Growers with small, steep or wet plots cannot bring a tractor sprayer in. A small firm that builds drones to order, each for a single customer, wants a multirotor crop sprayer with folding arms for them. Out of season the same customers carry boxed supplies, so it must also take a box of 520 × 275 × 210 mm. That change may be workshop work.

The drone travels in a pickup bed. Two people lift it out, and unfold its arms by hand without tools. Nobody who fills the tank may be exposed to a rotor that can start. If one motor stops in the air, the drone must still land under control. Spray and wash water reach every outside surface.

Customers already own 22.2 V, 22 Ah packs of 207 × 91 × 64 mm and 2.45 kg. The drone flies on two of them in series.

The firm is a light-metal workshop with two fitters. It has no room for laminating, and can spend €5,000 on tooling. The drone should sell for about €16,000, with parts and labour under €9,000.

| Need | Target or limit |
|---|---|
| Volume | 24 a year |
| Payload | 10 kg: 10 litres of liquid, or the box |
| Mass with packs, tank empty | 26 kg at most |
| Circle swept by the rotors | 2.4 m at most |
| Folded, in the pickup | 1,400 × 1,100 × 650 mm at most |
| Supply and loaded hover | 44.4 V, 4.8 kW |
| Flight at full load, a fifth of the charge kept | 8 minutes at least |
| Spraying | 3.5 bar; a full tank emptied in one flight |
| Distance between outer nozzles | 1.1 m at least |
| Clearance under the tank | 50 mm at least |
| Level landing | twice the take-off weight |

---

**What the loads are**

1. **Take-off mass.** The mass budget is 19.5 kg with packs. A tally piece by piece comes to 22.8 kg, so I work with the heavier figure: 22.8 + 10 = 32.8 kg, or 322 N. A landing at twice that weight is 644 N.

**Six rotors on three arms**

2. **Layout.** A quadcopter cannot hold its balance once a motor stops. A flat ring of six can, but needs six folding joints and six locks. I put two rotors on each of three arms, one above and one below the tube. That costs about a fifth of the lower rotor's thrust and saves three hinges.

3. **Rotor size and place.** The blades reach 386 mm from the shaft, and the shafts stand 700 mm from the centre. The swept circle is 2 × (700 + 386) = 2,172 mm. The rear rotor's inner edge is then 314 mm from the centre, 31 mm beyond the hose behind the pump.

4. **Motors.** I buy 100 rpm/V outrunners of 15 kgf peak. A pair gives 27 kgf at peak and hovers at 10.9, so each motor needs about 5.7 × 10.9 / 27 = 2.3 N m, against 3.5 N m rated and 5.7 N m peak. With one motor stopped, its partner must lift 32.8 / 3 = 10.9 kgf. That is within its peak, but above its continuous rating, so it serves for landing only.

5. **Blade pivots.** A 62 g blade, with its centre of mass about 171 mm from the shaft, pulls 0.062 × 0.171 × 440² = 2.05 kN at 4,200 rpm. Hub and hub cap both hold the shoulder screw, so it is not a cantilever.

**Arms that carry thrust and wires, and still fold**

6. **Tube.** Full thrust of a pair is 15 + 12 = 27 kgf, or 265 N. At the outer root bolt the moment is 265 × 0.464 = 123 N m. A 40 × 2 tube in 6061-T6, less its two 10.1 mm holes there, has a section modulus of about 1,440 mm³. That gives 85 MPa against a yield of about 240, even if the root block helps nothing; fatigue at the holes is still to be worked out. Carbon tube would be lighter, but costs more, and the hinge is metal anyway.

7. **Root.** With the moment taken as far in as the inner clamp, each body plate sees 265 × 0.56 / 0.048 = 3.1 kN. Two M5 bolts at about 5 kN each and a friction of 0.2 hold only 2 kN. So plates and spacers are reamed to 5.03 mm for fitted bolts. The M5 × 60 screws drawn have thread in the lower plate; a longer plain shank is needed.

8. **Fold.** With straight arms the drone is 1.19 m long, too long for the bed. Each arm folds 450 mm from the centre. A downward fold would turn the lower rotor against the inner tube, so the arms swing sideways, by 110°. A captive M44 × 2 sleeve draws the tongue's shoulder against the fork. Eight turns free it, with no tool and no loose pin. Disc springs give friction, so that a folded arm stays where it is put.

9. **Wire way.** The pin sits 14 mm off centre. This leaves room for an 18 mm bore, which passes a 15.6 × 8.2 mm plug. Two turns of wire behind the hinge give the slack for folding.

**Power that is dead while hands are near**

10. **Current.** 4,800 W / 44.4 V = 108 A from the packs. The motors' own currents add up to more, since the controllers step the voltage down. At the motors' rating the total is at most 6 × 37 = 222 A, so fuse, switch and pack plugs are 250 A types. The flight controller holds the total below that.

11. **Arming key.** A key that held the main switch off would leave the rotors live if its lead broke, so the switch turns on only with the key in. The key carries a diode, which passes the switch's test current one way only: a broken lead passes none, and a shorted or wet one passes it both ways. But a loop that has to stay closed in flight could drop the drone through one bad contact. So the switch, once on, holds itself on until less than 5 A have flowed for 2 s; pump and electronics take 1.6 A, a hover with the tank empty about 63 A. Such a switch costs more, and can still fail closed, so a pack plug is pulled for every filling.

12. **Wires and boards.** The power board, radio and flight controller lie between the body plates, and a gasketed lid shuts the hatch. The arm wires run inside the tubes, and leave through grommets just inboard of the speed controllers.

**Ten litres between the legs**

13. **Tank.** It hangs under the packs, close to the thrust axis. All its openings are in the top, so no fitting can drain it. The floor is a 13° funnel, lowest ahead of the middle, because spraying is flown nose down. A blow mould would exceed the tooling money, so the tank is rotomoulded in HDPE.

14. **Spray line.** Two 110-015 tips pass 0.59 L/min each at 3 bar, so 0.64 at 3.5 bar. Ten litres take 10 / 1.27 = 7.9 minutes. A self-priming pump with a bypass stands above the liquid. The boom is 1,260 mm long and carries nozzles 1,232 mm apart.

15. **Landing gear.** One arch crosses the tank in a groove and carries both skids. Four separate legs would need four strong joints. The arch is a welded box of 2 mm plates and 1.5 mm strips. At the edge of its riser the moment is 322 × 0.238 = 77 N m, on about 2,225 mm³: 34 MPa. Annealed 5052 beside a weld yields at about 65.

16. **Box carrier.** A bolted cradle replaces arch and tank, and hangs on the tank's four M5 screws. It is also the landing gear then.

**Making 24 a year**

- Body plates, walls, canopy, motor channels, arch plates and tray: laser-cut, and folded where needed. One file serves each order, without tools.
- Rails, boom, skids, arm tubes and cradle bars: sawn from stock tube and drilled in jigs. Sleeves keep the M4 and M5 bolts from crushing the rails and cradle bars.
- Fork, tongue, lock sleeve and tip tube: turned from bar or thick tube; fork and tongue are then milled. Root blocks, clamps and hubs: milled.
- End caps and plug saddles: sintered nylon. Foam and rubber pads: cut from sheet.
- Bought: motors, controllers, blades, pump, nozzles, hoses, plugs and electronics.

**Assembly and service**

1. Rivet the walls to the bottom plate; fit switch, radio and mast foot.
2. Build the hinges, and bond tubes and root blocks to them.
3. Lay in the arms, close the top plate, ream the root holes in line and bolt them.
4. Build rails, tray, pump and landing gear as one unit, and hang it on four posts.
5. Lift the tank over its pick-up; fit boom, hoses and packs, but leave the pack plugs apart and the key out.
6. Fit motors, controllers, propellers and blade holders.
7. Fit the board through the hatch, plug in, and close lid and canopy.
8. Only then join and strap the pack plugs. The key goes in last, since it turns the switch on. The key's outer end is only about 140 mm from a front rotor's circle, and the hand that holds it can be nearer, so the transmitter's switch must first cut all motor signals; a socket further off must be worked out.

The board comes out again through the hatch. A lower motor comes off with its bracket, after four screws and one plug. The upper one's screws face the tube, so the lower bracket, the controllers and the upper channel must come off first.

**Check against the brief**

| Target | Verdict |
|---|---|
| Payload 10 kg | Lift is sufficient by calculation; the tank's estimated 10.5 litres is to be tested by filling. The box fits: 295 mm between the cradle's rails, 228 under its crossbars |
| Mass 26 kg | 19.5 kg budgeted, 22.8 kg tallied, or 11.4 for each of two people; to be weighed |
| Circle 2.4 m | Met: 2.17 m |
| Folded size | Met: 1,260 mm wide over the boom, about 880 long, 503 high, or 582 on the cradle |
| 44.4 V, 4.8 kW | Voltage met; hover power to be tested |
| 8 minutes | 22 × 0.8 × 60 / 108 = 9.8 minutes; to be tested |
| Tank emptied at 3.5 bar | 7.9 minutes of spraying; to be tested |
| Nozzles 1.1 m apart | Met: 1.23 m |
| Clearance 50 mm | Met: 65 mm |
| Landing at twice the weight | Arch 34 MPa; cradle cross rods about 67 MPa at their welds, where 6061 yields at about 105; foot rods about 280 MPa in 7075, which yields at about 460, but they bend too far (see below); joints, welds and foam feet to be tested |
| One motor stopped | Thrust is sufficient; control to be tested |
| Folding without tools | Met; the foam blade holders are loose |
| No rotor start while filling | Met with a pack plug pulled. The key alone fails this, since the switch can fail closed; it is a second guard, to be tested |
| Spray and wash water | Lid gasketed, body seams sealed, motors coated. Water can still enter by hinges and wire grommets, and pack, key and motor plugs are unsealed: a coated board and plug covers are needed, and not in the model yet; then to be tested |
| 24 a year, tooling and cost | Not costed: parts and labour must be priced against €9,000, mould and jigs against €5,000. Stock tube, folded sheet and a single tank mould serve them |

Weak spots that stay open:

- All six motors at peak give 3 × 27 = 81 kgf, but would draw 360 A. The 250 A limit leaves about 56 kgf, 1.7 times the weight, if thrust follows current.
- The hinge's stiffness and its friction need a load test.
- The motors are open. Only their bearings are sealed. Spray reaches windings, cores and magnets, so the motors are bought with these coated.
- The packs are in series, so losing either one stops everything. The drone then falls, and a second pair would make it 22.8 + 4.9 = 27.7 kg, too heavy. So a hook-and-loop strap ties each pack plug to its socket, and a lead from the fuse, where the packs meet, lets the flight controller watch each pack singly. It lands early when either falls under 21 V, or 3.5 V a cell; this limit is to be tested. A sudden failure remains, so nobody may be under its path. Whether that is enough must be asked of the buyer.
- Changing to the cradle takes the tank's pick-up off its hose, which needs a new clamp afterwards.
- Under the cradle, screw ends stand only 4 mm above the ground. At twice the weight each foot takes 161 N, and a foot rod that can tilt at its bolts bends about 8 mm, before the foam gives at all. Stiffer rods or thicker feet are needed, and then a test.

design.py (build123d, millimetres) builds the pieces and their assembly, and ends with product, the parts list, where each made piece names the folder of its shop programs. Its other words: bodies: what moves as one, the first standing still; joins: how the copies of a body hold; joints: a tree, each at 0 in the pose drawn; stops: copies that meet at the end of a range; cables: drawn only; order: each copy with the way it comes from, and how far; show: about six seconds of the product at work; carries: the load of its use; yearly: how many are made in a year; spec: the ratings, loads, sizes and flows of such a product; drives: what moves each axis; tools: tool points with their payload; balances: it walks, flies, swims or balances; tolerances: datums, sizes and fits that matter, by piece. Part 1 of 4:

FILE: design.py
"""Y6 coaxial crop sprayer with folding arms, and its cargo cradle. The nose points to -y; the origin is on the floor under the thrust centre."""
import math

from build123d import *


# Holes and sheet
CLEAR = {3: 3.4, 4: 4.5, 5: 5.5, 6: 6.6, 8: 8.5}
PITCH = {3: 0.5, 4: 0.7, 5: 0.8, 6: 1, 8: 1.25}
CLINCH = {3: (4.2, 6.3, 1.5), 4: (5.4, 7.9, 2), 5: (6.4, 8.7, 2)}  # self-clinching nuts: hole, body, height
RIVET_D, RIVET_HOLE = 4, 4.1
SHEET_T, THIN_T = 2, 1.5
LEAD_IN = 0.5
BOND_PLAY = 0.3  # on the diameter, for epoxy round a drawn tube

# Centre body
ARMS = {"left": -30, "rear": 90, "right": 210}
SIDES = (30, 150, 270)
ARM_Z = 350
BODY_GAP, BODY_SIDE, BODY_TIP = 46, 152, 260  # between the plates; from the centre to a side and to a cut corner
BOTTOM_Z, TOP_Z = ARM_Z - BODY_GAP / 2 - SHEET_T, ARM_Z + BODY_GAP / 2  # undersides of the plates
WALL_T, WALL_L, WALL_FLANGE_L, WALL_FLANGE, WALL_INSET, WALL_RELIEF, WALL_PLAY = 1, 420, 300, 20, 12, 2, 0.2  # the ends reach the root blocks and both plates
WALL_HOLES = (-130, -45, 45, 130)
HATCH_D, LID_D, LID_T, LID_SCREW_R = 144, 172, 1, 79  # the power board comes out through the hatch
GASKET_T, GASKET_SQUEEZE = 3, 1
NOSE_REST, NOSE_FOOT_Y, TAIL_BUFFER_Y, TAIL_BUFFER = ((55, -BODY_SIDE), (25, -227)), -220, 251, (14, 16)  # what the nose and the tail bear on
GROMMET, MAINS_GROMMET, GROMMET_RIM, GROMMET_BEAD, GROMMET_LIP = (20, 15), (16, 12), 2.5, 1, 2  # hole and bore; how far rim and bead stand out, and their height
GROMMETS = {"key": (-72, -116), "pump": (-78, 99), "antenna": (78, 99)}  # they face down, and drain the body
AERIAL_X, AERIAL_Y, AERIAL_D, AERIAL_L, AERIAL_THREAD = 62, 135, 9, 70, 6
SPACER_D, SPACER_HOLE = 10, 10.1  # between the plates, on the posts' screws and the root bolts

# Arm root; stations are measured along the arm from the centre
TUBE_D, TUBE_WALL, TUBE_PLAY = 40, 2, 0.1
BLOCK_L, BLOCK_W = 64, 50
ROOT_BOLTS = (210, 236)
ROOT_HOLE, ROOT_FIT, ROOT_POSITION = 5.03, "H8", 0.15  # reamed in plates and spacers, so that the M5 root bolts carry the arm's moment in shear
CLAMP_W, CLAMP_T, CLAMP_SLIT, CLAMP_SCREW, CLAMP_BORE = 60, 10, 1.5, 25, 40.1
ROOT_CLAMP, TUBE_START = 140, 132
DOWEL_D, DOWEL_L, DOWEL_HOLE, DOWEL_SEAT = 4, 6, 3.97, 4.03  # ISO 2338; tight in a clamp, it sets the rotors' axis on the tip tube

# Arm hinge; sizes along the arm are measured from the pin
FOLD_AT = 450
PIN_D, PIN_L, PIN_OFFSET, PIN_HOLE, PIN_SPOT = 6, 36, 14, 5.97, 10  # ISO 2338 dowel pin
BUSH_D, BUSH_L = 8, 6  # ISO 3547 wrapped bush
DISC_D, DISC_BORE, DISC_T, DISC_CONE, DISCS_NESTED, DISC_SQUEEZE = 12.5, 6.2, 0.7, 0.3, 3, 0.2  # DIN 2093 A; two packs in series press with 1.8 kN
BRAKE_BORE, SEAT_T, FRICTION_T = 12.7, 1.6, 1.5  # the discs' pocket in the tongue, and the washers under and over them
KNUCKLE_D, WIRE_BORE, WIRE_OFFSET, SPIGOT_BORE = 48, 18, 4, 31  # an XT60 plug passes; in the tongue the way runs out on the round knuckle
SPIGOT_D = TUBE_D - 2 * TUBE_WALL - 0.5  # room for epoxy in the raw bore
LOCK_D, LOCK_PITCH, LOCK_TURNS, FREE_TURNS, LOCK_RELIEF_D = 44, 2, 11, 8, 41  # M44 x 2, greased; the tail is free well before the thread ends
FORK_START, FORK_SHOULDER, FORK_BORE_END, THREAD_END, RELIEF_END = -135, -68, -50, -48, -44
CONE_START, CONE_END, CONE_DRAW = -31, -23, 2  # the fork's cone stands back by CONE_DRAW, so that the sleeve presses only the tail
TONGUE_H, TONGUE_PLAY, KNUCKLE_R, SLOT_CORNER, TAIL_CORNER = 22, 0.1, 10, 6.5, 6.5
FAIRLEAD_W, FAIRLEAD_R = 16, 9.5  # a round groove about the pin, in which the folded wires lie: its width, and the radius of its floor
TAIL_END, TAIL_POCKET, SLOT_FLOOR, TAIL_GAP = -37, -44, -19, 6  # the gap under the shut tail is wider than a wire
TONGUE_SHOULDER, COLLAR_END, TONGUE_BORE_START, TONGUE_END = 10.5, 17, 21, 60
RAMP_Y, RAMP_ANGLE = 19.5, 30  # a ramp on the upper cheek takes the friction washer down on its springs as the tongue is pressed in
STOP_FROM = -4  # from here to +y the cheeks' ends stop the tongue's shoulder
FORK_RIVETS, TONGUE_RIVETS = (-125, -95), (28, 50)
SLEEVE_D, SLEEVE_BORE, SLEEVE_THREAD_END = 52, 44.2, -47
DRAG_CORD = 2  # an O-ring in the thread's relief, squeezed by a fifth, drags on the sleeve so that it cannot shake loose
LOOM_D, COIL_R, COIL_PITCH, COIL_END = 13, 9, 60, -60  # the wires' braided sleeve, and the two turns behind the hinge that give 43 mm for the fold
CHEEK_FLANK = math.sqrt((KNUCKLE_D / 2) ** 2 - ((TONGUE_H + TONGUE_PLAY) / 2) ** 2) - PIN_OFFSET
FOLD_ANGLE = math.floor(180 - 2 * math.degrees(math.atan2(CHEEK_FLANK, TONGUE_SHOULDER)))  # the tongue's shoulder meets the cheeks
FOLD_SENSE = {"left": 1, "rear": -1, "right": -1}  # the front arms swing aft

# Arm tip
ROTOR_AT = 700
TIP_START, TIP_SOCKET_D, TIP_SOCKET_L, TIP_SOCKET_DEPTH, TIP_END, TIP_BORE = 543, 44, 57, 50, 762, 35
TIP_RIVETS = (555, 581)  # underneath
WIRE_EXIT, EXIT_HOLE, EXIT_BORE, EXIT_LIP = 622, 25, 19, 1.5  # an XT60 plug passes
TIP_CLAMP = 50  # to each side of the rotor axis
WEB_W, WEB_TONGUE, WEB_TONGUE_W, WEB_SHOULDER, WEB_END = 62, -98, 20, -60, 64
UPPER_FLANGE_L, UPPER_FLANGE_Z = 112, -28
LOWER_L, LOWER_Z, LOWER_FLANGE_Z, CHANNEL_PLAY = 80, -50, -10, 0.25
CHANNEL_SCREW, CHANNEL_SCREW_Z = 15, -20
FLANGE_Y = WEB_W / 2 + 2 * SHEET_T  # outside of the upper channel
ESC_L, ESC_W, ESC_T, ESC_Z, ESC_EAR, ESC_EAR_T = 84, 32, 16, 7, 48, 2
ESC_LID, ESC_RIBS, ESC_RIB_PITCH = (78, 26, 3), 10, 7
MT60, MT60_AT = (11.2, 11.8, 16), (-10, 3)  # the motor's plug, and its socket's place across and above the controller's foot
CAP_START, CAP_END, CAP_CORNER, CAP_WALL, CAP_SPIGOT = 756, 774, 14, 2.5, 10

# Motor: 8120 outrunner
MOTOR_D, MOTOR_H, BELL_Z, BELL_WALL, BELL_TOP = 90, 47, 9, 2, 3
BASE_D, BASE_H, BASE_PCD, HUB_PCD, PILOT_D, PILOT_H = 62, 7, 40, 30, 14, 4  # four M4 on each bolt circle
STATOR_D, STATOR_H, STATOR_Z, STATOR_YOKE, SLOTS, TOOTH_W, MAGNETS = 81, 20, 14, 56, 36, 2.6, 40
SHAFT_D, BEARING_D, BEARING_RACE, BEARING_W, BEARING_Z, BEARING_TUBE = 12, 24, 15.8, 6, (3.5, 32), 30  # bearings 6901

# Propeller
PIVOT_R, HUB_W, HUB_T, HUB_BLOCK, HUB_GAP, HUB_CAP_T = 41, 30, 14.5, 28, 9.5, 3
HUB_WINDOW_D, HUB_WINDOW_X, PILOT_HOLE = 10, 20.5, 14.03
SHOULDER_D, SHOULDER_L, SHOULDER_THREAD_L, PIVOT_HOLE = 6, 16, 9.5, 6.03  # ISO 7379 shoulder screw
HUB_POSITION, HUB_CAP_POSITION = 0.03, 0.05  # the zones of the pivots' holes in hub and cap, so that any cap goes on any hub
PIVOT_SEAT = SHOULDER_L - HUB_GAP - HUB_CAP_T  # the shoulder stands in both hub and cap, which share the blade's pull
ROOT_R, ROOT_T, ROOT_L = 12, 6.8, 24
WASHER_BORE, WASHER_D, NYLON_T, SPRING_T, SPRING_PRELOAD = 6.4, 12, 1, 0.5, 0.2
BLADE_ROWS = [(17, -11, 11, 0, 5.6), (35, -13, 18, 11, 6), (60, -15, 32, 19, 6), (90, -17, 37, 20, 5.6), (140, -18, 34, 16, 5), (200, -16, 27, 13, 4),
              (260, -13, 19, 10, 3.2), (310, -10, 12, 9, 2.4), (338, -8.5, 8.5, 8, 2), (345, -7, 7, 8, 1.6)]  # from the pivot: leading edge, trailing edge, pitch, thickness
BLADE_FOLD = 93.5  # the shank meets the hub's block
BLADE_Z = MOTOR_H + HUB_T + NYLON_T + ROOT_T / 2  # over the motor's foot
UPPER_Z = BODY_GAP / 2 + SHEET_T

# Blade holders
HOLDER_T, HOLDER_W, HOLDER_HORN_W, HOLDER_HORN, HOLDER_RIM, HOLDER_SKIRT, HOLDER_CORNER = 20, 136, 76, 16, 24, 25, 12
HOLDER_NOTCH, HOLDER_WEB, HOLDER_SLOT_W, HOLDER_SLOT_H, HOLDER_GAPS, HOLDER_GAP, HOLDER_TOOTH = 47, 6, 56, 6, 6, 5.2, 5
HOLDER_EYE_D, HOLDER_EYE = 6, (21, 26)
HOLDER_AT, HOLDER_OFF = 439, {"left": 280, "rear": 304, "right": 280}  # where the upper one sits, and where a pair is clear of the blades
LOWER_HOLDER_SIDE = {"left": 1, "rear": 1, "right": -1}  # outboard or inboard of the upper one

# Canopy
CANOPY_T, CANOPY_GAP = 1, 3
CANOPY_RELIEF = 2  # a notch where two folds meet
SPINE_W, SPINE_FRONT, SPINE_REAR, SPINE_H, SLOPE_ANGLE = 124, -149, 207, 26, 45
WING_FRONT, WING_TIP, WING_TIP_AT = 21, 87, 133  # widths, and the tip's place behind the front edge
NOSE_L, NOSE_ANGLE, NOSE_W, CHIN_L, CHIN_ANGLE, CHIN_W = 180, 19, 54, 50, 27, 92
CHEEK_ANGLE, CHEEK_REAR, CHEEK_FRONT = 41, (20, 83), (219, 36)  # corners: along the fold, out from it
TAIL_L, TAIL_ANGLE, TAIL_W, FIN_ANGLE, FIN_H, FIN_END_H = 100, 14, 68, 42, 31, 6
CANOPY_SCREW_X, CANOPY_PAD_D, CUP_D, CUP_H = 147, 18, 14, 2.5
CANOPY_FEET = ((100, -138), (104, 96))

# Electronics
BOARD_SIDE, BOARD_T, BOARD_CORNER, BOARD_POST_R, BOARD_HOLE, STANDOFF_L, STANDOFF_D = 52, 2, 4, 51, 3.2, 10, 4.2
SOCKET_Y, SOCKET_PIN_R, SOCKET_L = 11, 44, 11
XT30_PINS, XT60_PINS = (5, 1.9), (7.2, 2.7)  # spacing, hole
XT30, XT60, XT90, QS12 = (10.2, 5.2, 13), (15.6, 8.2, 16), (21, 10, 22), (36, 18, 26)  # width, height, length
PLUG_WALL, PLUG_GRIP = 1, 0.02  # a plug's shroud grips its socket's nose
QS12_POLE, MAINS_D, LEAD_BEND = 9, 10, 31  # a pole from the plug's middle; the 4 AWG leads, and their bend radius
MAINS_PAD, MAINS_HOLE, POWER_SOCKET_R, PUMP_SIDE, POWER_SIDE = (11, -38), 6.5, 42, 150, 30
TERMINAL, TERMINAL_H, LUG_T, LUG_D, LUG_REACH = 13, 9, 2.5, 10, (11, 26)  # M6 terminals on the board; the barrel of a lug from its eye
SWITCH, SWITCH_Y, SWITCH_SCREW = (56, 44, 30), -106, 33
CONTROLLER, CONTROLLER_Y, RADIO, RADIO_AT, DAMPER_T = (48, 72, 17), 4, (36, 50, 13), (84, -8), 3
DECK_LEG, DECK_HALF, DECK_FRONT, DECK_RIM = 12, 20, -24, 5  # the flight controller's deck stands on the board
MAST_X, MAST_Y, MAST_D, MAST_WALL, MAST_TOP, MAST_EAR = 133, 119, 8, 1.5, 452, 14
FOOT_D, FOOT_H, FOOT_DEPTH, FOOT_STUD, FOOT_RELIEF, FOOT_NECK, FOOT_BORE = 16, 28, 22, 12, 2, 6.4, 4.2
PUCK_D, PUCK_H, PUCK_STEM, PUCK_STEM_D, PUCK_SPIGOT = 57, 15, 36, 6, 14

# Payload rails and batteries
BAR, BAR_WALL, BAR_CORNER = 25, 1.5, 0.5  # extruded square tube
CRUSH_D, CRUSH_WALL = 8, 1  # sleeves that keep bolts from crushing the tubes
RAIL_X, RAIL_Z, RAIL_FRONT, RAIL_REAR = 45, 210, -165, 240
TRAY_Z = RAIL_Z + BAR
POST_Y, POST_D, POST_TAP = 122, 15, 17
PAYLOAD_Y = 153  # the four screws that carry the tank, or the cradle's crossbars
TRAY_W, TRAY_L, TRAY_NECK_W, TRAY_FRONT, TRAY_REAR = 209, 208, 120, -284, 218
TRAY_WINDOW_W, TRAY_WINDOWS = 50, ((-147, 27), (63, 170))
TRAY_LIP, TRAY_LIP_L, LIP_PAD_T = 10, 120, 3  # lips lined with foam stand 10 up the packs' ends
TRAY_VENT, TRAY_VENT_AT = (24, 60), (78, 42)  # four openings under the packs
BATTERY, BATTERY_Y, BATTERY_PAD_T, BATTERY_PAD_L = (207, 91, 64), 46, 6, 166
STRAP_X, STRAP_W, STRAP_T = 74, 20, 1.5
PLUG_STRAP_W = 7  # passes between a pack plug's two leads
KEY_X, KEY_Y = -62, -258  # the mouth of the arming key's socket
PACK_SOCKET_X, PACK_SOCKET_Y = 30, -200
SOCKETS = [("Battery", QS12, side * PACK_SOCKET_X, PACK_SOCKET_Y, 90) for side in (-1, 1)] + [("Key", XT90, KEY_X, KEY_Y, 180)]  # each mouth, and the way it faces
SADDLE_L, SADDLE_EAR, SADDLE_ROOF = 14, 11, 4
FUSE, FUSE_Y, FUSE_SCREW, FUSE_FOOT = (62, 28, 24), -259, 19, 4

# Landing gear
SKID_X, SKID_L, SKID_W, SKID_H = 308, 690, 35, 25
SKID_CAP_L, SKID_CAP_PLAY, SKID_CAP_RIVETS = 22, 0.5, (7, 13)  # rivets: across, from the end
BOW_W, BOW_TOP, BOW_DEPTH, BOW_LEG, BOW_KNEE, BOW_ANGLE, BOW_R, BOW_TOE = 44, 200, 30, 36, 199, 60, 60, 3
BOW_FOOT_X = SKID_X - SKID_W / 2
BOW_FOOT_L, BOW_RIVETS, BOW_RIVET_HOLE = 50, (36, 50, 64), 4.2
RISER_W, RISER_FLANGE, RISER_BOLT, RISER_BAR_T = 140, 19, 34, 3

# Spray kit
TANK_X, TANK_Y, TANK_TOP, TANK_WALL = (-150, 122), (-200, 200), 206, 3  # from and to
TANK_CORNER, TANK_EDGE, VENT = 30, 12, (-103, -138)
SUMP_Y, SUMP_Z, FLOOR_ANGLE = -80, 65, 13  # the floor is a funnel, lowest ahead of the middle, since spraying is flown nose down
GROOVE_Z, GROOVE_W = 166, (60, 100)  # the tank's groove for the arch: its floor, and its width there and at the top
FILLER, SHOULDER_R, FILLER_D, FILLER_BORE, FILLER_H, FILLER_PITCH = (192, 104), 52, 60, 50, 20, 6  # neck S60 x 6, beside the body and open to the sky
FILLER_HOLE, FILLER_FLANGE, FILLER_SKIRT = 56, (72, 3), 15
LEDGE_BORE, LEDGE_DEPTH = 46, 2  # the strainer hangs inside the neck, so that the cap seals on the rim
BOSS_D, BOSS_HOLE, BOSS_DEPTH, BASKET_H = 24, 12, 9, 55
PICK_UP_D, PICK_UP_GAP = 11, 4
PUMP_Y, PUMP_FOOT, PUMP_SCREWS, PUMP_PORT, PUMP_L, PUMP_PLATE = 200, 27, (-85, 25), 38, 78, (123, 30, 3)  # case 123 x 76 x 52
SENSOR_Y, SENSOR_L, SENSOR_D, SENSOR_H, SENSOR_SCREW = 45, 64, 32, 24, 11
CLAMP_AT, BAND_W, BAND_T, BAND_BITE = 8, 5, 0.5, 0.25  # an ear clamp sits behind each barb's crest
SUCTION, PRESSURE, BARB_L, BARB_GRIP, BARB_CREST = (14, 10), (8, 5), 12, 0.4, 1.2  # hoses: outside, inside
BOOM, BOOM_L, BOOM_Y = 15, 1260, 227
BOOM_TIES, COUPLER_X, COUPLER_L, COUPLER_D, HOSE_SAG = (176, 390, 525), 322, 26, 14, 10
NOZZLE_X, NOZZLE_Y, NOZZLE_INLET, NOZZLE_INLET_Z, NOZZLE_L, NOZZLE_CAP_L = 616, 258, 38, -12, 72, 22
COCK, COCK_L = (11, -50), 60  # the lever of a nozzle's cock, outboard of its axis and under its seat
BRACKET_W, BRACKET_RIVET = 28, 7
TIE_W, TIE_T, TIE_TAIL, BOOM_TIE_TAIL = 3.6, 1.2, 110, 30

# Cargo cradle
CRADLE_X, CRADLE_Y, CRADLE_TURN, CRADLE_TRAVEL = 853, -670, -1.3, 400
CRADLE_H, CROSSBAR_L, CRADLE_RAIL_X, CRADLE_RAIL_L, CRADLE_BOLT = 289, 400, 160, 510, 6.5
LOW_RAIL_H, UPRIGHT_FOOT, UPRIGHT_Y = 15, 12, 151
ROD_X, ROD_D, ROD_WALL, ROD_L, CROSS_Y = 267, 10, 2, 700, 243
FOAM_D, FOAM_BORE, FOAM_L, FOAM_TIES = 28, 9, 78, (16, 62)
BOX, BOX_CORNER, BOX_WALL, BOX_PAD = (275, 520, 210), 8, 3, (300, 14, 12)  # the box squeezes each pad by 2 mm
RUNNER_X, RUNNER_W, RUNNER_H, RUNNER_TAIL = 60, 24, 12, 290  # two channels under the box
STOP_H, BOX_PLAY, GATE_SCREW_Y = 35, 1, 278  # the lips and the gate stand higher than the box can lift
NUT_ACCESS = 10.5  # the way in for the crossbars' clinch nuts
TAIL_LEAN = {(-1, -1): 0, (-1, 1): 60, (1, -1): 20, (1, 1): 20}  # of the cable ties' tails, inward and up
CROSS_Z = (FOAM_D + ROD_D) / 2
LOW_RAIL_Z, TOP_RAIL_Z = CROSS_Z + BOOM, CRADLE_H - 2 * BAR

BOTH = (-1, 1)
UP, DOWN = (Align.CENTER, Align.CENTER, Align.MIN), (Align.CENTER, Align.CENTER, Align.MAX)
FLIP, ON_END, HALF_TURN = Rot(180, 0, 0), Rot(0, -90, 0), Rot(0, 0, 180)


def polar(radius, angle):
    return radius * math.cos(math.radians(angle)), radius * math.sin(math.radians(angle))


def turned_by(angle, x, y):
    return Vector(x, y).rotate(Axis.Z, angle).to_tuple()[:2]


def square_of(pcd):
    return [polar(pcd / 2, angle) for angle in range(45, 360, 90)]


def mirrored(half):
    """A whole outline from its half on +x."""
    return [*half, *[(-x, *rest) for x, *rest in reversed(half)]]


def outline(points, holes=(), plane=Plane.XY):
    """A polygon of corners (x, y) or (x, y, radius), less holes (x, y, diameter) and windows (x, y, width, height, radius)."""
    with BuildSketch(plane) as sketch:
        Polygon(*[p[:2] for p in points], align=None)
        for x, y, radius in (p for p in points if len(p) == 3):
            fillet(sketch.vertices().sort_by_distance((x, y, 0))[0], radius)
        for x, y, *size in holes:
            with Locations((x, y)):
                if len(size) == 1:
                    Circle(size[0] / 2, mode=Mode.SUBTRACT)
                else:
                    RectangleRounded(*size, mode=Mode.SUBTRACT)
    return sketch.sketch


def strip(x0, x1, y0, y1, corner=0, holes=()):
    """A rectangle; corner rounds the two corners at y1."""
    r = (corner,) if corner else ()
    return outline([(x0, y0), (x1, y0), (x1, y1, *r), (x0, y1, *r)], holes)


def ring(outside, inside, plane=Plane.XY):
    with BuildSketch(plane) as sketch:
        Circle(outside / 2)
        Circle(inside / 2, mode=Mode.SUBTRACT)
    return sketch.sketch


def lathe_section(points):
    """The half section (radius, z) of a round piece."""
    return outline(points, plane=Plane.XZ)


class Sheet:
    """Sheet metal: a base panel, and flanges folded from its edges. Each panel is a sketch of its underside, with its place in the piece and in the blank."""

    def __init__(self, base, thickness, plane=Plane.XY):
        self.t, self.plane = thickness, plane
        self.panels = [(base, Location(plane), Location())]
        self.bends = []

    def flange(self, on, start, end, angle, sketch, radius=None):
        """Folds sketch up by angle from the edge start to end of panel on, which lies to the right of that edge. The sketch's x runs along the edge from its middle, its y outward."""
        radius = radius or self.t
        k = 0.38 if radius <= self.t else 0.43 if radius <= 3 * self.t else 0.5
        along = Vector(end) - Vector(start)
        edge = Location(Plane((Vector(start) + Vector(end)) / 2, along, (0, 0, 1)))
        axis_z = radius + self.t if angle > 0 else -radius
        allowance = math.radians(abs(angle)) * (radius + k * self.t)
        _, folded, flat = self.panels[on]
        self.bends.append(dict(folded=folded * edge, flat=flat * edge, length=along.length, allowance=allowance, axis_z=axis_z, angle=angle, radius=radius, k=k))
        self.panels.append((sketch, folded * edge * Pos(0, 0, axis_z) * Rot(angle, 0, 0) * Pos(0, 0, -axis_z), flat * edge * Pos(0, allowance)))
        return len(self.panels) - 1

    def fold(self):
        with BuildPart() as piece:
            for number, (sketch, place, _) in enumerate(self.panels):
                if number:
                    bend = self.bends[number - 1]
                    half = bend["length"] / 2
                    section = outline([(-half, 0), (half, 0), (half, self.t), (-half, self.t)], plane=Plane.XZ)
                    axis = Axis((0, 0, bend["axis_z"]), (math.copysign(1, bend["angle"]), 0, 0))
                    revolve(bend["folded"] * section, axis.located(bend["folded"]), abs(bend["angle"]))
                extrude(place * sketch, self.t, dir=Plane(place).z_dir)
        return piece.part


def level(z):
    return Plane.XY.offset(z)


def make_plate(sketch, thickness):
    with BuildPart() as plate:
        extrude(sketch, thickness, dir=(0, 0, 1))
    return plate.part


def make_tube(section, start, end, holes=()):
    """A length of tube along x. Each hole is (x, across, side, diameter, through both walls), drilled from the side "+Y", "-Y", "+Z" or "-Z"."""
    with BuildPart() as tube:
        with BuildSketch(Plane.YZ.offset(start)):
            if section["type"] == "tube":
                Circle(section["d"] / 2)
                Circle(section["d"] / 2 - section["wall"], mode=Mode.SUBTRACT)
            else:
                RectangleRounded(section["w"], section["h"], section["r"])
                Rectangle(section["w"] - 2 * section["wall"], section["h"] - 2 * section["wall"], mode=Mode.SUBTRACT)
        extrude(amount=end - start)
        for hole in holes:
            mouth, outward, depth = hole_way(section, hole)
            with Locations(Plane(mouth, z_dir=outward)):
                Cylinder(hole[3] / 2, depth, align=DOWN, mode=Mode.SUBTRACT)
    return tube.part


def hole_way(section, hole):
    """A tube hole's mouth, its outward direction and its depth."""
    x, across, side, _, through = hole
    sign = -1 if side[0] == "-" else 1
    size = section.get("d") or section["w" if side[1] == "Y" else "h"]
    depth = size if through else section["wall"] + 3
    if side[1] == "Y":
        return (x, sign * size / 2, across), (0, sign, 0), depth
    return (x, across, sign * size / 2), (0, 0, sign), depth


def round_tube(d, wall):
    return {"type": "tube", "d": d, "wall": wall}


def box_tube(w, h):
    return {"type": "box", "w": w, "h": h, "wall": BAR_WALL, "r": BAR_CORNER}


def opposite(side):
    return ("+" if side[0] == "-" else "-") + side[1]


def sleeved(stations, side, d, across=0):
    """Holes for bolts of diameter d whose crush sleeves go in from side, and stand on the far wall."""
    return [hole for x in stations for hole in ((x, across, side, CRUSH_D + 2 * TUBE_PLAY, False), (x, across, opposite(side), CLEAR[d], False))]


def crush_sleeve(*depths):
    """Reaches through one tube, or through two that lie on each other."""
    return round_tube(CRUSH_D, CRUSH_WALL), 0, sum(depth - BAR_WALL for depth in depths)


# ---------------------------------------------------------------- centre body

WALL_SPOTS = [turned_by(side, BODY_SIDE - WALL_INSET, u) for side in SIDES for u in WALL_HOLES]
POSTS = [(i * RAIL_X, j * POST_Y) for i in BOTH for j in BOTH]
BOARD_POSTS = [polar(BOARD_POST_R, angle) for angle in range(0, 360, 60)]
DECK_POSTS, LID_SCREWS = BOARD_POSTS[:4], [polar(LID_SCREW_R, angle) for angle in range(30, 360, 60)]


def body_outline(ear=False):
    half_tip = (2 * BODY_SIDE - BODY_TIP) * math.tan(math.radians(30))
    corners = [(*turned_by(angle, BODY_TIP, side * half_tip), 3) for angle in ARMS.values() for side in BOTH]
    if ear:
        out, along = turned_by(-SIDES[0], MAST_X, MAST_Y)
        lobe = [(BODY_SIDE, -3 * MAST_EAR), (out + MAST_EAR, -MAST_EAR), (out + MAST_EAR, MAST_EAR), (BODY_SIDE, 3 * MAST_EAR)]
        corners[2:2] = [(*turned_by(SIDES[0], x, along + y), 8) for x, y in lobe]
    return corners


def body_holes(root_hole):
    holes = [(*post, CLEAR[5]) for post in POSTS]
    for angle in ARMS.values():
        holes += [(*polar(station, angle), root_hole) for station in ROOT_BOLTS]
        holes += [(*turned_by(angle, ROOT_CLAMP, side * CLAMP_SCREW), CLEAR[4]) for side in BOTH]
    return holes


def sheet_top_plate(root_hole=ROOT_HOLE):
    holes = body_holes(root_hole) + [(*spot, CLEAR[4]) for spot in WALL_SPOTS]
    holes += [(0, 0, HATCH_D)] + [(*spot, CLINCH[4][0]) for spot in LID_SCREWS]
    holes += [(side * CANOPY_SCREW_X, 0, CLINCH[4][0]) for side in BOTH]
    return Sheet(outline(body_outline() + mirrored([(-x, y, 8) for x, y in NOSE_REST]), holes), SHEET_T)


def make_top_plate():
    return sheet_top_plate().fold()


def lid_outline(opening=()):
    with BuildSketch() as lid:
        Circle(LID_D / 2)
        for d in opening:
            Circle(d / 2, mode=Mode.SUBTRACT)
        with Locations(*LID_SCREWS):
            Circle(CLEAR[4] / 2, mode=Mode.SUBTRACT)
    return lid.sketch


def sheet_lid():
    """Shuts the hatch against spray and wash water."""
    return Sheet(lid_outline(), LID_T)


def make_lid():
    return sheet_lid().fold()


def sheet_lid_gasket():
    return Sheet(lid_outline([HATCH_D]), GASKET_T)


def make_lid_gasket():
    return sheet_lid_gasket().fold()


def sheet_deck():
    """Carries the flight controller inside the body, over the power board."""
    (wing, _), (x, y), rim = *DECK_POSTS[:2], DECK_RIM
    half = [(DECK_HALF, DECK_FRONT, 3), (DECK_HALF, -rim, 3), (wing + rim, -rim, 3), (wing + rim, rim, 3), (DECK_HALF, rim, 3), (DECK_HALF, y - rim, 3), (x + rim, y - rim, 3), (x + rim, y + rim, 3)]
    return Sheet(outline(mirrored(half), [(*post, CLEAR[3]) for post in DECK_POSTS]), SHEET_T)


def make_deck():
    return sheet_deck().fold()


def sheet_bottom_plate(root_hole=ROOT_HOLE):
    holes = body_holes(root_hole) + [(*spot, RIVET_HOLE) for spot in WALL_SPOTS]
    holes += [(*spot, STANDOFF_D) for spot in BOARD_POSTS]
    holes += [(*spot, GROMMET[0]) for spot in GROMMETS.values()] + [(side * SWITCH_SCREW, SWITCH_Y, CLEAR[3]) for side in BOTH]
    holes += [(side * AERIAL_X, AERIAL_Y, CLEAR[AERIAL_THREAD]) for side in BOTH]
    return Sheet(outline(body_outline(ear=True), holes + [(MAST_X, MAST_Y, CLEAR[8])]), SHEET_T)


def make_bottom_plate():
    return sheet_bottom_plate().fold()


def sheet_side_wall(holes=()):
    """A channel that closes one side of the body; its outside lies on x = 0. Its seams and reliefs get a bead of sealant."""
    web, half, start = BODY_GAP / 2 - 2 * WALL_T, WALL_FLANGE_L / 2, 2 * WALL_T
    full, notch = BODY_GAP / 2 - WALL_PLAY, half + WALL_RELIEF
    face = outline(mirrored([(notch, -web), (notch, -full), (WALL_L / 2, -full), (WALL_L / 2, full), (notch, full), (notch, web)]), holes)
    wall = Sheet(face, WALL_T, Plane((0, 0, 0), (0, -1, 0), (-1, 0, 0)))
    for side, d in ((1, CLINCH[4][0]), (-1, RIVET_HOLE)):
        wall.flange(0, (-side * half, side * web), (side * half, side * web), 90, strip(-half, half, 0, WALL_FLANGE - start, 3, [(u, WALL_INSET - start, d) for u in WALL_HOLES]))
    return wall


def make_side_wall():
    return sheet_side_wall().fold()


def sheet_front_wall():
    """The main leads come in through it."""
    return sheet_side_wall([(side * MAINS_PAD[0], 0, MAINS_GROMMET[0]) for side in BOTH])


def make_front_wall():
    return sheet_front_wall().fold()


def make_root_block():
    with BuildPart() as block:
        with Locations((-BLOCK_L / 2, 0)):
            Box(BLOCK_L, BLOCK_W, BODY_GAP)
            Cylinder((TUBE_D + BOND_PLAY) / 2, BLOCK_L, rotation=(0, 90, 0), mode=Mode.SUBTRACT)
        chamfer(block.edges().filter_by(GeomType.CIRCLE), LEAD_IN)
        with Locations(*[(station - BODY_TIP, 0) for station in ROOT_BOLTS]):
            Cylinder(SPACER_HOLE / 2, BODY_GAP, mode=Mode.SUBTRACT)  # a bonded spacer takes each bolt's pull off the tube
    return block.part


def make_tube_clamp():
    """A collar with a slit on +y; the screws pass its upper half and hold in its lower half."""
    with BuildPart() as clamp:
        Box(CLAMP_T, CLAMP_W, BODY_GAP)
        Cylinder(CLAMP_BORE / 2, CLAMP_T, rotation=(0, 90, 0), mode=Mode.SUBTRACT)
        chamfer(clamp.edges().filter_by(GeomType.CIRCLE), LEAD_IN)
        with GridLocations(1, 2 * CLAMP_SCREW, 1, 2):
            Cylinder(2, BODY_GAP, mode=Mode.SUBTRACT)
            Cylinder(CLEAR[4] / 2, BODY_GAP, align=UP, mode=Mode.SUBTRACT)
        Cylinder(DOWEL_HOLE / 2, BODY_GAP, align=UP, mode=Mode.SUBTRACT)
        Box(CLAMP_T, CLAMP_W, CLAMP_SLIT, align=(Align.CENTER, Align.MIN, Align.CENTER), mode=Mode.SUBTRACT)
    return clamp.part


def make_plate_spacer():
    with BuildPart() as spacer:
        extrude(ring(SPACER_D, ROOT_HOLE), BODY_GAP)
        chamfer(spacer.edges().filter_by(GeomType.CIRCLE).group_by(SortBy.RADIUS)[0], LEAD_IN)
    return spacer.part


def sheet_canopy():
    """One blank: the spine, a slope and a wing on each side, the nose with its cheeks and chin, the tail with its fins."""
    half, length = SPINE_W / 2, SPINE_REAR - SPINE_FRONT - 2 * CANOPY_RELIEF
    middle, neck = (SPINE_FRONT + SPINE_REAR) / 2, half - CANOPY_RELIEF
    slope = math.radians(SLOPE_ANGLE)
    slope_l = (SPINE_H - 3 * CANOPY_T * (1 - math.cos(slope))) / math.sin(slope)
    wing_x = half + slope_l * math.cos(slope) + 3 * CANOPY_T * math.sin(slope)
    canopy = Sheet(strip(-half, half, SPINE_FRONT, SPINE_REAR), CANOPY_T, level(SPINE_H))
    for side in BOTH:
        front, rear = side * length / 2, -side * length / 2
        bank = canopy.flange(0, (side * half, middle + side * length / 2), (side * half, middle - side * length / 2), -SLOPE_ANGLE, strip(-length / 2, length / 2, 0, slope_l))
        wing = outline([(front, 0), (front, WING_FRONT, 2), (front - side * WING_TIP_AT, WING_TIP, 2), (rear, FIN_END_H), (rear, 0)], [(side * middle, CANOPY_SCREW_X - wing_x, CLEAR[4])])
        canopy.flange(bank, (-length / 2, slope_l), (length / 2, slope_l), SLOPE_ANGLE, wing)
    nose = canopy.flange(0, (neck, SPINE_FRONT), (-neck, SPINE_FRONT), -NOSE_ANGLE, outline(mirrored([(neck, 0), (NOSE_W / 2, NOSE_L)])))
    tail = canopy.flange(0, (-neck, SPINE_REAR), (neck, SPINE_REAR), -TAIL_ANGLE, outline(mirrored([(neck, 0), (TAIL_W / 2, TAIL_L)])))
    for panel, tip, angle in ((nose, (NOSE_W / 2, NOSE_L), CHEEK_ANGLE), (tail, (TAIL_W / 2, TAIL_L), FIN_ANGLE)):
        edge = Vector(tip) - Vector(neck, 0)
        fold_l = edge.length - 2 * CANOPY_RELIEF
        ends = [Vector(neck, 0) + edge.normalized() * (CANOPY_RELIEF + along) for along in (0, fold_l)]
        corners = [(*CHEEK_REAR, 2), (*CHEEK_FRONT, 1)] if panel == nose else [(2 * CANOPY_RELIEF, FIN_H, 2), (fold_l, FIN_END_H, 2)]
        for side in BOTH:
            facet = outline([(side * (fold_l / 2 - along), *rest) for along, *rest in [(0, 0), *corners, (fold_l, 0)]])
            canopy.flange(panel, *[(side * p.X, p.Y) for p in ends[::-side]], -angle, facet)
    chin = NOSE_W / 2 - CANOPY_RELIEF
    canopy.flange(nose, (-chin, NOSE_L), (chin, NOSE_L), -CHIN_ANGLE, outline(mirrored([(chin, 0), (CHIN_W / 2, CHIN_L, 1)])))
    return canopy


def make_canopy():
    return sheet_canopy().fold()


def sheet_canopy_pad():
    return Sheet(ring(CANOPY_PAD_D, CLEAR[4]), CANOPY_GAP)


def make_canopy_pad():
    return sheet_canopy_pad().fold()


# ---------------------------------------------------------------- arms

INNER_TUBE = (round_tube(TUBE_D, TUBE_WALL), TUBE_START, FOLD_AT + FORK_SHOULDER,
              [(station, 0, "+Z", SPACER_HOLE, True) for station in ROOT_BOLTS] + [(FOLD_AT + x, 0, "+Y", RIVET_HOLE, True) for x in FORK_RIVETS])
OUTER_TUBE = (round_tube(TUBE_D, TUBE_WALL), FOLD_AT + COLLAR_END, TIP_START + TIP_SOCKET_DEPTH,
              [(FOLD_AT + x, 0, "+Y", RIVET_HOLE, True) for x in TONGUE_RIVETS] + [(station, 0, "-Z", RIVET_HOLE, False) for station in TIP_RIVETS])


def make_inner_tube():
    return make_tube(*INNER_TUBE)


def make_outer_tube():
    return make_tube(*OUTER_TUBE)


def axial_section(points):
    """The half section (x, diameter) of a piece that is round about x."""
    return outline([(x, d / 2) for x, d in points])


FORK_OUTSIDE = [(FORK_START, SPIGOT_D - 2), (FORK_START + 1, SPIGOT_D), (FORK_SHOULDER, SPIGOT_D), (FORK_SHOULDER, LOCK_RELIEF_D), (FORK_SHOULDER + 1.5, LOCK_D), (THREAD_END, LOCK_D),
                (THREAD_END, LOCK_RELIEF_D), (RELIEF_END, LOCK_RELIEF_D), (RELIEF_END, LOCK_D), (CONE_START + CONE_DRAW, LOCK_D), (CONE_END + CONE_DRAW, KNUCKLE_D),
                (TONGUE_SHOULDER, KNUCKLE_D)]
SLOT_Z = -TONGUE_H / 2, TONGUE_H / 2 + TONGUE_PLAY  # the disc springs hold the tongue on the lower cheek
DISC_PACK = DISCS_NESTED * DISC_T + DISC_CONE
BRAKE_FLOOR = SLOT_Z[1] - FRICTION_T - 2 * (DISC_PACK - DISC_SQUEEZE) - SEAT_T


def make_hinge_fork():
    """The fixed half of the hinge; the tongue's tail lies in its pocket on +y, clear of the floor, and the cheeks' ends are the stop."""
    (low, high), reach = SLOT_Z, KNUCKLE_D
    with BuildPart() as fork:
        revolve(axial_section(FORK_OUTSIDE + [(TONGUE_SHOULDER, WIRE_BORE), (FORK_BORE_END, WIRE_BORE), (FORK_BORE_END, SPIGOT_BORE), (FORK_START, SPIGOT_BORE)]), Axis.X)
        for floor, both in ((SLOT_FLOOR, True), (TAIL_POCKET, False)):
            slot = outline([(reach, low), (reach, high), (floor, high, SLOT_CORNER), (floor, low, SLOT_CORNER)], plane=Plane.XZ.offset(TAIL_GAP))
            extrude(slot, reach, dir=(0, 1, 0), both=both, mode=Mode.SUBTRACT)
        ramp = outline([(RAMP_Y, high), (reach, high), (reach, high + (reach - RAMP_Y) * math.tan(math.radians(RAMP_ANGLE)))], plane=Plane.YZ)
        extrude(ramp, -CONE_START, both=True, mode=Mode.SUBTRACT)
        with BuildSketch():
            Polygon((0, -reach), (reach, -reach), (reach, STOP_FROM), (TONGUE_SHOULDER, STOP_FROM), (KNUCKLE_R, -PIN_OFFSET), (0, -PIN_OFFSET), align=None)
            with Locations((0, -PIN_OFFSET)):
                Circle(KNUCKLE_R, mode=Mode.SUBTRACT)
        extrude(amount=reach, both=True, mode=Mode.SUBTRACT)  # the cheeks' ends are round about the pin
        with Locations((0, -PIN_OFFSET, PIN_L / 2)):
            Cylinder(PIN_SPOT / 2, reach, align=UP, mode=Mode.SUBTRACT)
            Cylinder(PIN_HOLE / 2, reach, align=DOWN, mode=Mode.SUBTRACT)
        with Locations(*[(x, 0) for x in FORK_RIVETS]):
            Cylinder(RIVET_HOLE / 2, reach, rotation=(90, 0, 0), mode=Mode.SUBTRACT)
    return fork.part


TONGUE_OUTSIDE = [(TONGUE_END, SPIGOT_D - 2), (TONGUE_END - 1, SPIGOT_D), (COLLAR_END, SPIGOT_D), (COLLAR_END, KNUCKLE_D - 2), (COLLAR_END - 1, KNUCKLE_D),
                  (CONE_END, KNUCKLE_D), (CONE_START, LOCK_D), (TAIL_END + 1, LOCK_D), (TAIL_END, LOCK_D - 2)]


def make_hinge_tongue():
    """The swinging half of the hinge: a flat tongue, round about the pin, with a tail on which the sleeve's cone draws the shoulder against the fork."""
    reach = KNUCKLE_D
    with BuildPart() as tongue:
        revolve(axial_section(TONGUE_OUTSIDE + [(TAIL_END, 0), (TONGUE_BORE_START, 0), (TONGUE_BORE_START, SPIGOT_BORE), (TONGUE_END, SPIGOT_BORE)]), Axis.X)
        with Locations((0, WIRE_OFFSET)):
            Cylinder(WIRE_BORE / 2, 2 * reach, rotation=(0, 90, 0), mode=Mode.SUBTRACT)
        with Locations(*[(TONGUE_SHOULDER, 0, side * (TONGUE_H + reach) / 2) for side in BOTH]):
            Box(2 * reach, 2 * reach, reach, align=(Align.MAX, Align.CENTER, Align.CENTER), mode=Mode.SUBTRACT)
        with BuildSketch():
            add(outline([(-reach, 0), (-KNUCKLE_R, 0, TAIL_CORNER), (-KNUCKLE_R, -PIN_OFFSET), (-1, -PIN_OFFSET), (-1, -reach), (-reach, -reach)]))
            with Locations((0, -PIN_OFFSET)):
                Circle(KNUCKLE_R, mode=Mode.SUBTRACT)
        extrude(amount=reach, both=True, mode=Mode.SUBTRACT)
        with BuildSketch(Plane.XZ.offset(PIN_OFFSET)) as fairlead:
            with Locations((-FAIRLEAD_R - FAIRLEAD_W / 2, 0)):
                Circle(FAIRLEAD_W / 2)
        revolve(axis=Axis((0, -PIN_OFFSET, 0), (0, 0, -1)), revolution_arc=90, mode=Mode.SUBTRACT)
        extrude(fairlead.sketch, reach, dir=(0, -1, 0), mode=Mode.SUBTRACT)
        with Locations((0, -PIN_OFFSET)):
            Cylinder(BUSH_D / 2, reach, mode=Mode.SUBTRACT)
        with Locations((0, -PIN_OFFSET, BRAKE_FLOOR)):
            Cylinder(BRAKE_BORE / 2, reach, align=UP, mode=Mode.SUBTRACT)
        chamfer(tongue.edges().filter_by(GeomType.CIRCLE).filter_by(lambda edge: abs(edge.radius - BUSH_D / 2) < 0.01).sort_by(Axis.Z)[-1], LEAD_IN)
        with Locations(*[(x, 0) for x in TONGUE_RIVETS]):
            Cylinder(RIVET_HOLE / 2, reach, rotation=(90, 0, 0), mode=Mode.SUBTRACT)
    return tongue.part


SLEEVE_CONE = CONE_START + (CONE_END - CONE_START) * (SLEEVE_BORE - LOCK_D) / (KNUCKLE_D - LOCK_D)


def make_lock_sleeve():
    with BuildPart() as sleeve:
        revolve(axial_section([(FORK_SHOULDER, LOCK_D), (SLEEVE_THREAD_END, LOCK_D), (SLEEVE_THREAD_END, SLEEVE_BORE), (SLEEVE_CONE, SLEEVE_BORE), (CONE_END, KNUCKLE_D),
                               (CONE_END, SLEEVE_D), (FORK_SHOULDER, SLEEVE_D)]), Axis.X)
        chamfer(sleeve.edges().filter_by(GeomType.CIRCLE).group_by(SortBy.RADIUS)[-1], 1)
    return sleeve.part


def make_tip_tube():
    """A socket for the arm tube, and the seat of the motor clamps; the origin is at the socket's mouth."""
    bore, length = TUBE_D + BOND_PLAY, TIP_END - TIP_START
    with BuildPart() as tip:
        revolve(axial_section([(0, bore + 2 * LEAD_IN), (LEAD_IN, bore), (TIP_SOCKET_DEPTH, bore), (TIP_SOCKET_DEPTH, TIP_BORE), (length, TIP_BORE), (length, TUBE_D - 2 * LEAD_IN),
                               (length - LEAD_IN, TUBE_D), (TIP_SOCKET_L, TUBE_D), (TIP_SOCKET_L, TIP_SOCKET_D), (0, TIP_SOCKET_D)]), Axis.X)
        with Locations((WIRE_EXIT - TIP_START, 0)):
            Cylinder(EXIT_HOLE / 2, TIP_SOCKET_D, rotation=(90, 0, 0), mode=Mode.SUBTRACT)
        with Locations(*[(station - TIP_START, 0) for station in TIP_RIVETS]):
            Cylinder(RIVET_HOLE / 2, TIP_SOCKET_D, align=DOWN, mode=Mode.SUBTRACT)
        with Locations(*[(ROTOR_AT + side * TIP_CLAMP - TIP_START, 0) for side in BOTH]):
            Cylinder(DOWEL_SEAT / 2, TIP_SOCKET_D, align=UP, mode=Mode.SUBTRACT)
    return tip.part


def motor_seat_holes():
    return [(0, 0, BEARING_RACE)] + [(*spot, CLEAR[4]) for spot in square_of(BASE_PCD)]


def sheet_upper_channel():
    """Carries the upper motor on its web and a speed controller on each flange; the origin is where the rotor axis crosses the tube's."""
    half, flange_top = WEB_W / 2, BODY_GAP / 2 - SHEET_T
    side_line = [(WEB_TONGUE, WEB_TONGUE_W / 2, 4), (WEB_SHOULDER, half, 4), (WEB_END, half, 6)]
    holes = motor_seat_holes() + [(i * TIP_CLAMP, j * CLAMP_SCREW, CLEAR[4]) for i in BOTH for j in BOTH] + [(TIP_CLAMP, 0, CLEAR[3])]
    channel = Sheet(outline(side_line + [(x, -y, r) for x, y, r in reversed(side_line)], holes), SHEET_T, level(BODY_GAP / 2))
    holes = [(i * ESC_EAR, flange_top - ESC_Z, CLINCH[3][0]) for i in BOTH] + [(i * CHANNEL_SCREW, flange_top - CHANNEL_SCREW_Z, CLINCH[4][0]) for i in BOTH]
    end, toe, depth = UPPER_FLANGE_L / 2, LOWER_L / 2, flange_top - UPPER_FLANGE_Z
    for side in BOTH:
        channel.flange(0, (-side * end, side * half), (side * end, side * half), -90, outline(mirrored([(end, 0), (end, flange_top, 4), (toe, depth, 4)]), holes))
    return channel


def make_upper_channel():
    return sheet_upper_channel().fold()


def sheet_lower_channel():
    half, end, flange_foot = FLANGE_Y + CHANNEL_PLAY - SHEET_T, LOWER_L / 2, LOWER_Z + 2 * SHEET_T
    channel = Sheet(strip(-end, end, -half, half, holes=motor_seat_holes()), SHEET_T, level(LOWER_Z))
    for side in BOTH:
        holes = [(i * CHANNEL_SCREW, CHANNEL_SCREW_Z - flange_foot, CLEAR[4]) for i in BOTH]
        channel.flange(0, (-side * end, side * half), (side * end, side * half), 90, strip(-end, end, 0, LOWER_FLANGE_Z - flange_foot, 3, holes))
    return channel


def make_lower_channel():
    return sheet_lower_channel().fold()

def make_end_cap():
    """A bumper that closes the tip tube; the origin is at its open side."""
    length, half, tube_end = CAP_END - CAP_START, WEB_W / 2, TIP_END - CAP_START
    with BuildPart() as cap:
        for inset, mode in ((0, Mode.ADD), (CAP_WALL, Mode.SUBTRACT)):
            plan = outline([(0, inset - half), (length - inset, inset - half, CAP_CORNER - inset), (length - inset, half - inset, CAP_CORNER - inset), (0, half - inset)])
            extrude(plan, BODY_GAP / 2 - BOND_PLAY - inset, both=True, mode=mode)
        spigot, bore = TIP_BORE - 2 * BOND_PLAY, TIP_BORE - 2 * CAP_WALL
        revolve(axial_section([(tube_end - CAP_SPIGOT, bore), (tube_end - CAP_SPIGOT, spigot - 2), (tube_end - CAP_SPIGOT + 1, spigot), (tube_end, spigot), (tube_end, TUBE_D - 2),
                               (length - 1, TUBE_D - 2), (length - 1, bore)]), Axis.X)
    return cap.part


def holder_outline(reach):
    """Foam that grips the hinge with its notch, and each blade in a toothed slot at reach from the tube's axis."""
    half, step = HOLDER_W / 2, (HOLDER_SLOT_W - 2 * HOLDER_SLOT_H) / (HOLDER_GAPS - 1)
    with BuildSketch() as slot:
        SlotOverall(HOLDER_SLOT_W, HOLDER_SLOT_H)
        with Locations((0, (HOLDER_SLOT_H + HOLDER_TOOTH) / 2 - 1)), GridLocations(step, 1, HOLDER_GAPS, 1):
            SlotOverall(HOLDER_TOOTH + HOLDER_SLOT_H - 2, HOLDER_GAP, rotation=90)
    with BuildSketch() as holder:
        add(outline(mirrored([(HOLDER_NOTCH / 2 - 2, 0), (HOLDER_NOTCH / 2 - 2, -HOLDER_HORN, 2), (HOLDER_HORN_W / 2, -HOLDER_HORN, 6), (half, reach - HOLDER_SKIRT, HOLDER_CORNER),
                              (half, reach + HOLDER_RIM, HOLDER_CORNER)])))
        Circle(HOLDER_NOTCH / 2, mode=Mode.SUBTRACT)
        with Locations(*mirrored([HOLDER_EYE])):
            Circle(HOLDER_EYE_D / 2, mode=Mode.SUBTRACT)
        with Locations((0, reach)), GridLocations(HOLDER_SLOT_W + HOLDER_WEB, 1, 2, 1):
            add(slot.sketch, mode=Mode.SUBTRACT)
    return holder.sketch


UPPER_REACH, LOWER_REACH = UPPER_Z + BLADE_Z, BLADE_Z - LOWER_Z


def make_holder(reach):
    with BuildPart() as holder:
        extrude(Plane.YZ * holder_outline(reach), HOLDER_T / 2, both=True)
    return holder.part


def make_upper_holder():
    return make_holder(UPPER_REACH)


def make_lower_holder():
    return make_holder(LOWER_REACH)


# ---------------------------------------------------------------- rotors

def make_motor_base():
    seat, ledge, (low, high) = BEARING_D / 2, BEARING_D / 2 - 1.5, BEARING_Z
    with BuildPart() as base:
        revolve(lathe_section([(seat, 0), (BASE_D / 2, 0), (BASE_D / 2, BASE_H), (MOTOR_D / 2 - 1, BASE_H), (MOTOR_D / 2 - 1, BELL_Z - 0.5),
                               (BEARING_TUBE / 2 + 2, BELL_Z - 0.5), (BEARING_TUBE / 2 + 2, STATOR_Z), (BEARING_TUBE / 2, STATOR_Z),
                               (BEARING_TUBE / 2, high + BEARING_W), (seat, high + BEARING_W), (seat, high), (ledge, high), (ledge, low + BEARING_W), (seat, low + BEARING_W)]), Axis.Z)
        with Locations(*square_of(BASE_PCD)):
            Cylinder(2, BASE_H, align=UP, mode=Mode.SUBTRACT)
        with PolarLocations((BASE_D + MOTOR_D) / 4 - 1, 12):
            Box(8, 2.5, 2 * BELL_Z, mode=Mode.SUBTRACT)  # cooling air
    return base.part


def make_motor_stator():
    with BuildPart() as stator:
        with BuildSketch(level(STATOR_Z)):
            Circle(STATOR_YOKE / 2)
            with PolarLocations((STATOR_YOKE + STATOR_D) / 4 - 1, SLOTS):
                Rectangle((STATOR_D - STATOR_YOKE) / 2 + 1, TOOTH_W)
            with PolarLocations(STATOR_D / 2 - 0.6, SLOTS):
                Rectangle(1, 2 * TOOTH_W)
            Circle(BEARING_TUBE / 2, mode=Mode.SUBTRACT)
            with PolarLocations((STATOR_YOKE + BEARING_TUBE) / 4 - 0.5, 8):
                Circle(4, mode=Mode.SUBTRACT)
        extrude(amount=STATOR_H)
    return stator.part


def make_motor_winding():
    # The coils are one ring with a window for each tooth
    with BuildPart() as winding:
        extrude(ring(STATOR_D - 3, STATOR_YOKE + 1, level(STATOR_Z - 2.5)), STATOR_H + 5)
        with Locations((0, 0, STATOR_Z)), PolarLocations(STATOR_D / 2 - 7, SLOTS):
            Box(14, TOOTH_W, STATOR_H, align=UP, mode=Mode.SUBTRACT)
    return winding.part


def make_motor_bell():
    rim, shaft, neck = MOTOR_D / 2, SHAFT_D / 2, BEARING_Z[1] + BEARING_W
    groove, boss = BEARING_Z[0] - 1.1, neck + 0.5
    with BuildPart() as bell:
        revolve(lathe_section([(0, 1), (shaft, 1), (shaft, groove), (shaft - 0.25, groove), (shaft - 0.25, BEARING_Z[0]), (shaft, BEARING_Z[0]), (shaft, neck), (BEARING_RACE / 2 - 0.4, neck),
                               (BEARING_RACE / 2 - 0.4, boss), (HUB_PCD / 2 + 5, boss), (HUB_PCD / 2 + 9, MOTOR_H - BELL_TOP), (rim - BELL_WALL - 3, MOTOR_H - BELL_TOP),
                               (rim - BELL_WALL, MOTOR_H - 2 * BELL_TOP), (rim - BELL_WALL, BELL_Z), (rim, BELL_Z), (rim, MOTOR_H - BELL_TOP), (rim - BELL_TOP, MOTOR_H),
                               (PILOT_D / 2, MOTOR_H), (PILOT_D / 2, MOTOR_H + PILOT_H - LEAD_IN), (PILOT_D / 2 - LEAD_IN, MOTOR_H + PILOT_H), (0, MOTOR_H + PILOT_H)]), Axis.Z)
        with Locations((0, 0, STATOR_Z)), PolarLocations(STATOR_D / 2 + 0.5, MAGNETS):
            Box(2.5, 5, STATOR_H, align=(Align.MIN, Align.CENTER, Align.MIN))
        with Locations(*[(*spot, MOTOR_H) for spot in square_of(HUB_PCD)]):
            Cylinder(2, MOTOR_H - boss, align=DOWN, mode=Mode.SUBTRACT)
    return bell.part


def make_bearing_outer():
    return make_plate(ring(BEARING_D, BEARING_RACE + 0.2), BEARING_W)


def make_bearing_inner():
    return make_plate(ring(BEARING_RACE, SHAFT_D), BEARING_W)


def make_circlip():
    """DIN 471, 12 x 1."""
    with BuildPart() as clip:
        extrude(ring(SHAFT_D + 3, SHAFT_D - 0.5), 1)
        Box(SHAFT_D, 3.3, 1, align=(Align.MIN, Align.CENTER, Align.MIN), mode=Mode.SUBTRACT)
    return clip.part


def make_speed_controller():
    """Its case stands on z = 0, with ribbed sides, a raised lid, a screw ear at each end, and the nose of the motor's socket on -x."""
    with BuildPart() as esc:
        with BuildSketch():
            RectangleRounded(ESC_L, ESC_W, 2)
            with GridLocations(ESC_RIB_PITCH, ESC_W, ESC_RIBS, 2):
                Rectangle(ESC_RIB_PITCH / 2, 3, mode=Mode.SUBTRACT)
        extrude(amount=ESC_T - ESC_LID[2])
        with BuildSketch():
            RectangleRounded(*ESC_LID[:2], 6)
        extrude(amount=ESC_T)
        chamfer(esc.edges().group_by(Axis.Z)[-1], 1)
        extrude(Pos(2 - ESC_L / 2, *MT60_AT) * Rot(0, 0, 180) * plug_section(MT60, PLUG_WALL), 2 + MT60[2] / 2, dir=(-1, 0, 0))
        with BuildSketch():
            SlotCenterToCenter(2 * ESC_EAR, 9)
            with GridLocations(2 * ESC_EAR, 1, 2, 1):
                Circle(CLEAR[3] / 2, mode=Mode.SUBTRACT)
        extrude(amount=ESC_EAR_T)
    return esc.part


def hub_outline(pivot_hole):
    with BuildSketch() as plan:
        Polygon(*mirrored([(HUB_BLOCK, -HUB_W / 2), (PIVOT_R, -ROOT_R), (PIVOT_R, ROOT_R), (HUB_BLOCK, HUB_W / 2)]), align=None)
        with GridLocations(2 * PIVOT_R, 1, 2, 1):
            Circle(ROOT_R)
            Circle(pivot_hole / 2, mode=Mode.SUBTRACT)
        Circle(PILOT_HOLE / 2, mode=Mode.SUBTRACT)
        with Locations(*square_of(HUB_PCD)):
            Circle(CLEAR[4] / 2, mode=Mode.SUBTRACT)
    return plan.sketch


def pivot_mouths(piece, z):
    return piece.edges().filter_by(GeomType.CIRCLE).filter_by(lambda edge: abs(edge.radius - PIVOT_HOLE / 2) + abs(edge.arc_center.Z - z) < 0.01)


def make_hub():
    with BuildPart() as hub:
        extrude(hub_outline(5), HUB_T + HUB_GAP, dir=(0, 0, 1))
        with Locations(*[(side * (HUB_BLOCK + PIVOT_R / 2), 0, HUB_T) for side in BOTH]):
            Box(PIVOT_R, 2 * HUB_W, HUB_GAP, align=UP, mode=Mode.SUBTRACT)  # room for a blade's root
        with Locations((0, 0, HUB_T - PIVOT_SEAT)), GridLocations(2 * PIVOT_R, 1, 2, 1):
            Cylinder(PIVOT_HOLE / 2, HUB_T, align=UP, mode=Mode.SUBTRACT)
        chamfer(pivot_mouths(hub, HUB_T), LEAD_IN)
        with GridLocations(2 * HUB_WINDOW_X, 1, 2, 1):
            Cylinder(HUB_WINDOW_D / 2, HUB_T + HUB_GAP, align=UP, mode=Mode.SUBTRACT)
    return hub.part


def sheet_hub_cap(pivot_hole=PIVOT_HOLE):
    return Sheet(hub_outline(pivot_hole), HUB_CAP_T)


def make_hub_cap():
    with BuildPart() as cap:
        add(sheet_hub_cap().fold())
        chamfer(pivot_mouths(cap, HUB_CAP_T), LEAD_IN)
    return cap.part


def aerofoil(hand, span, leading, trailing, pitch, thickness):
    """A cambered section across the blade; hand is 1 for a blade that turns clockwise seen from above."""
    def point(share, side):
        y = leading + share * (trailing - leading)
        half = thickness * (1.3 * math.sqrt(share) * (1 - share) + 0.06 * share)
        camber = 0.008 * pitch * (trailing - leading) * share * (1 - share)
        return hand * y, side * half + camber - y * math.tan(math.radians(pitch))

    shares = (1, 0.75, 0.5, 0.28, 0.12, 0.03)
    with BuildSketch(Plane.YZ.offset(span)) as section:
        with BuildLine():
            skin = Spline(*[point(s, 1) for s in shares], point(0, 0), *[point(s, -1) for s in reversed(shares)])
            Line(skin @ 1, skin @ 0)
        make_face()
    return section.sketch


def make_blade(hand):
    with BuildPart() as blade:
        loft([aerofoil(hand, *row) for row in BLADE_ROWS])
        with BuildSketch():
            Circle(ROOT_R)
            Rectangle(ROOT_L, 2 * ROOT_R, align=(Align.MIN, Align.CENTER))
            Circle((SHOULDER_D + 0.1) / 2, mode=Mode.SUBTRACT)
        extrude(amount=ROOT_T / 2, both=True)
    return blade.part


def make_upper_blade():
    return make_blade(1)


def make_lower_blade():
    return make_blade(-1)


# ---------------------------------------------------------------- landing gear

SKID = (box_tube(SKID_W, SKID_H), -SKID_L / 2, SKID_L / 2,
        [(side * y, 0, "+Y", BOW_RIVET_HOLE, False) for side in BOTH for y in BOW_RIVETS]
        + [(i * (SKID_L / 2 - SKID_CAP_RIVETS[1]), j * SKID_CAP_RIVETS[0], "+Z", RIVET_HOLE, False) for i in BOTH for j in BOTH])


def make_skid():
    return make_tube(*SKID)
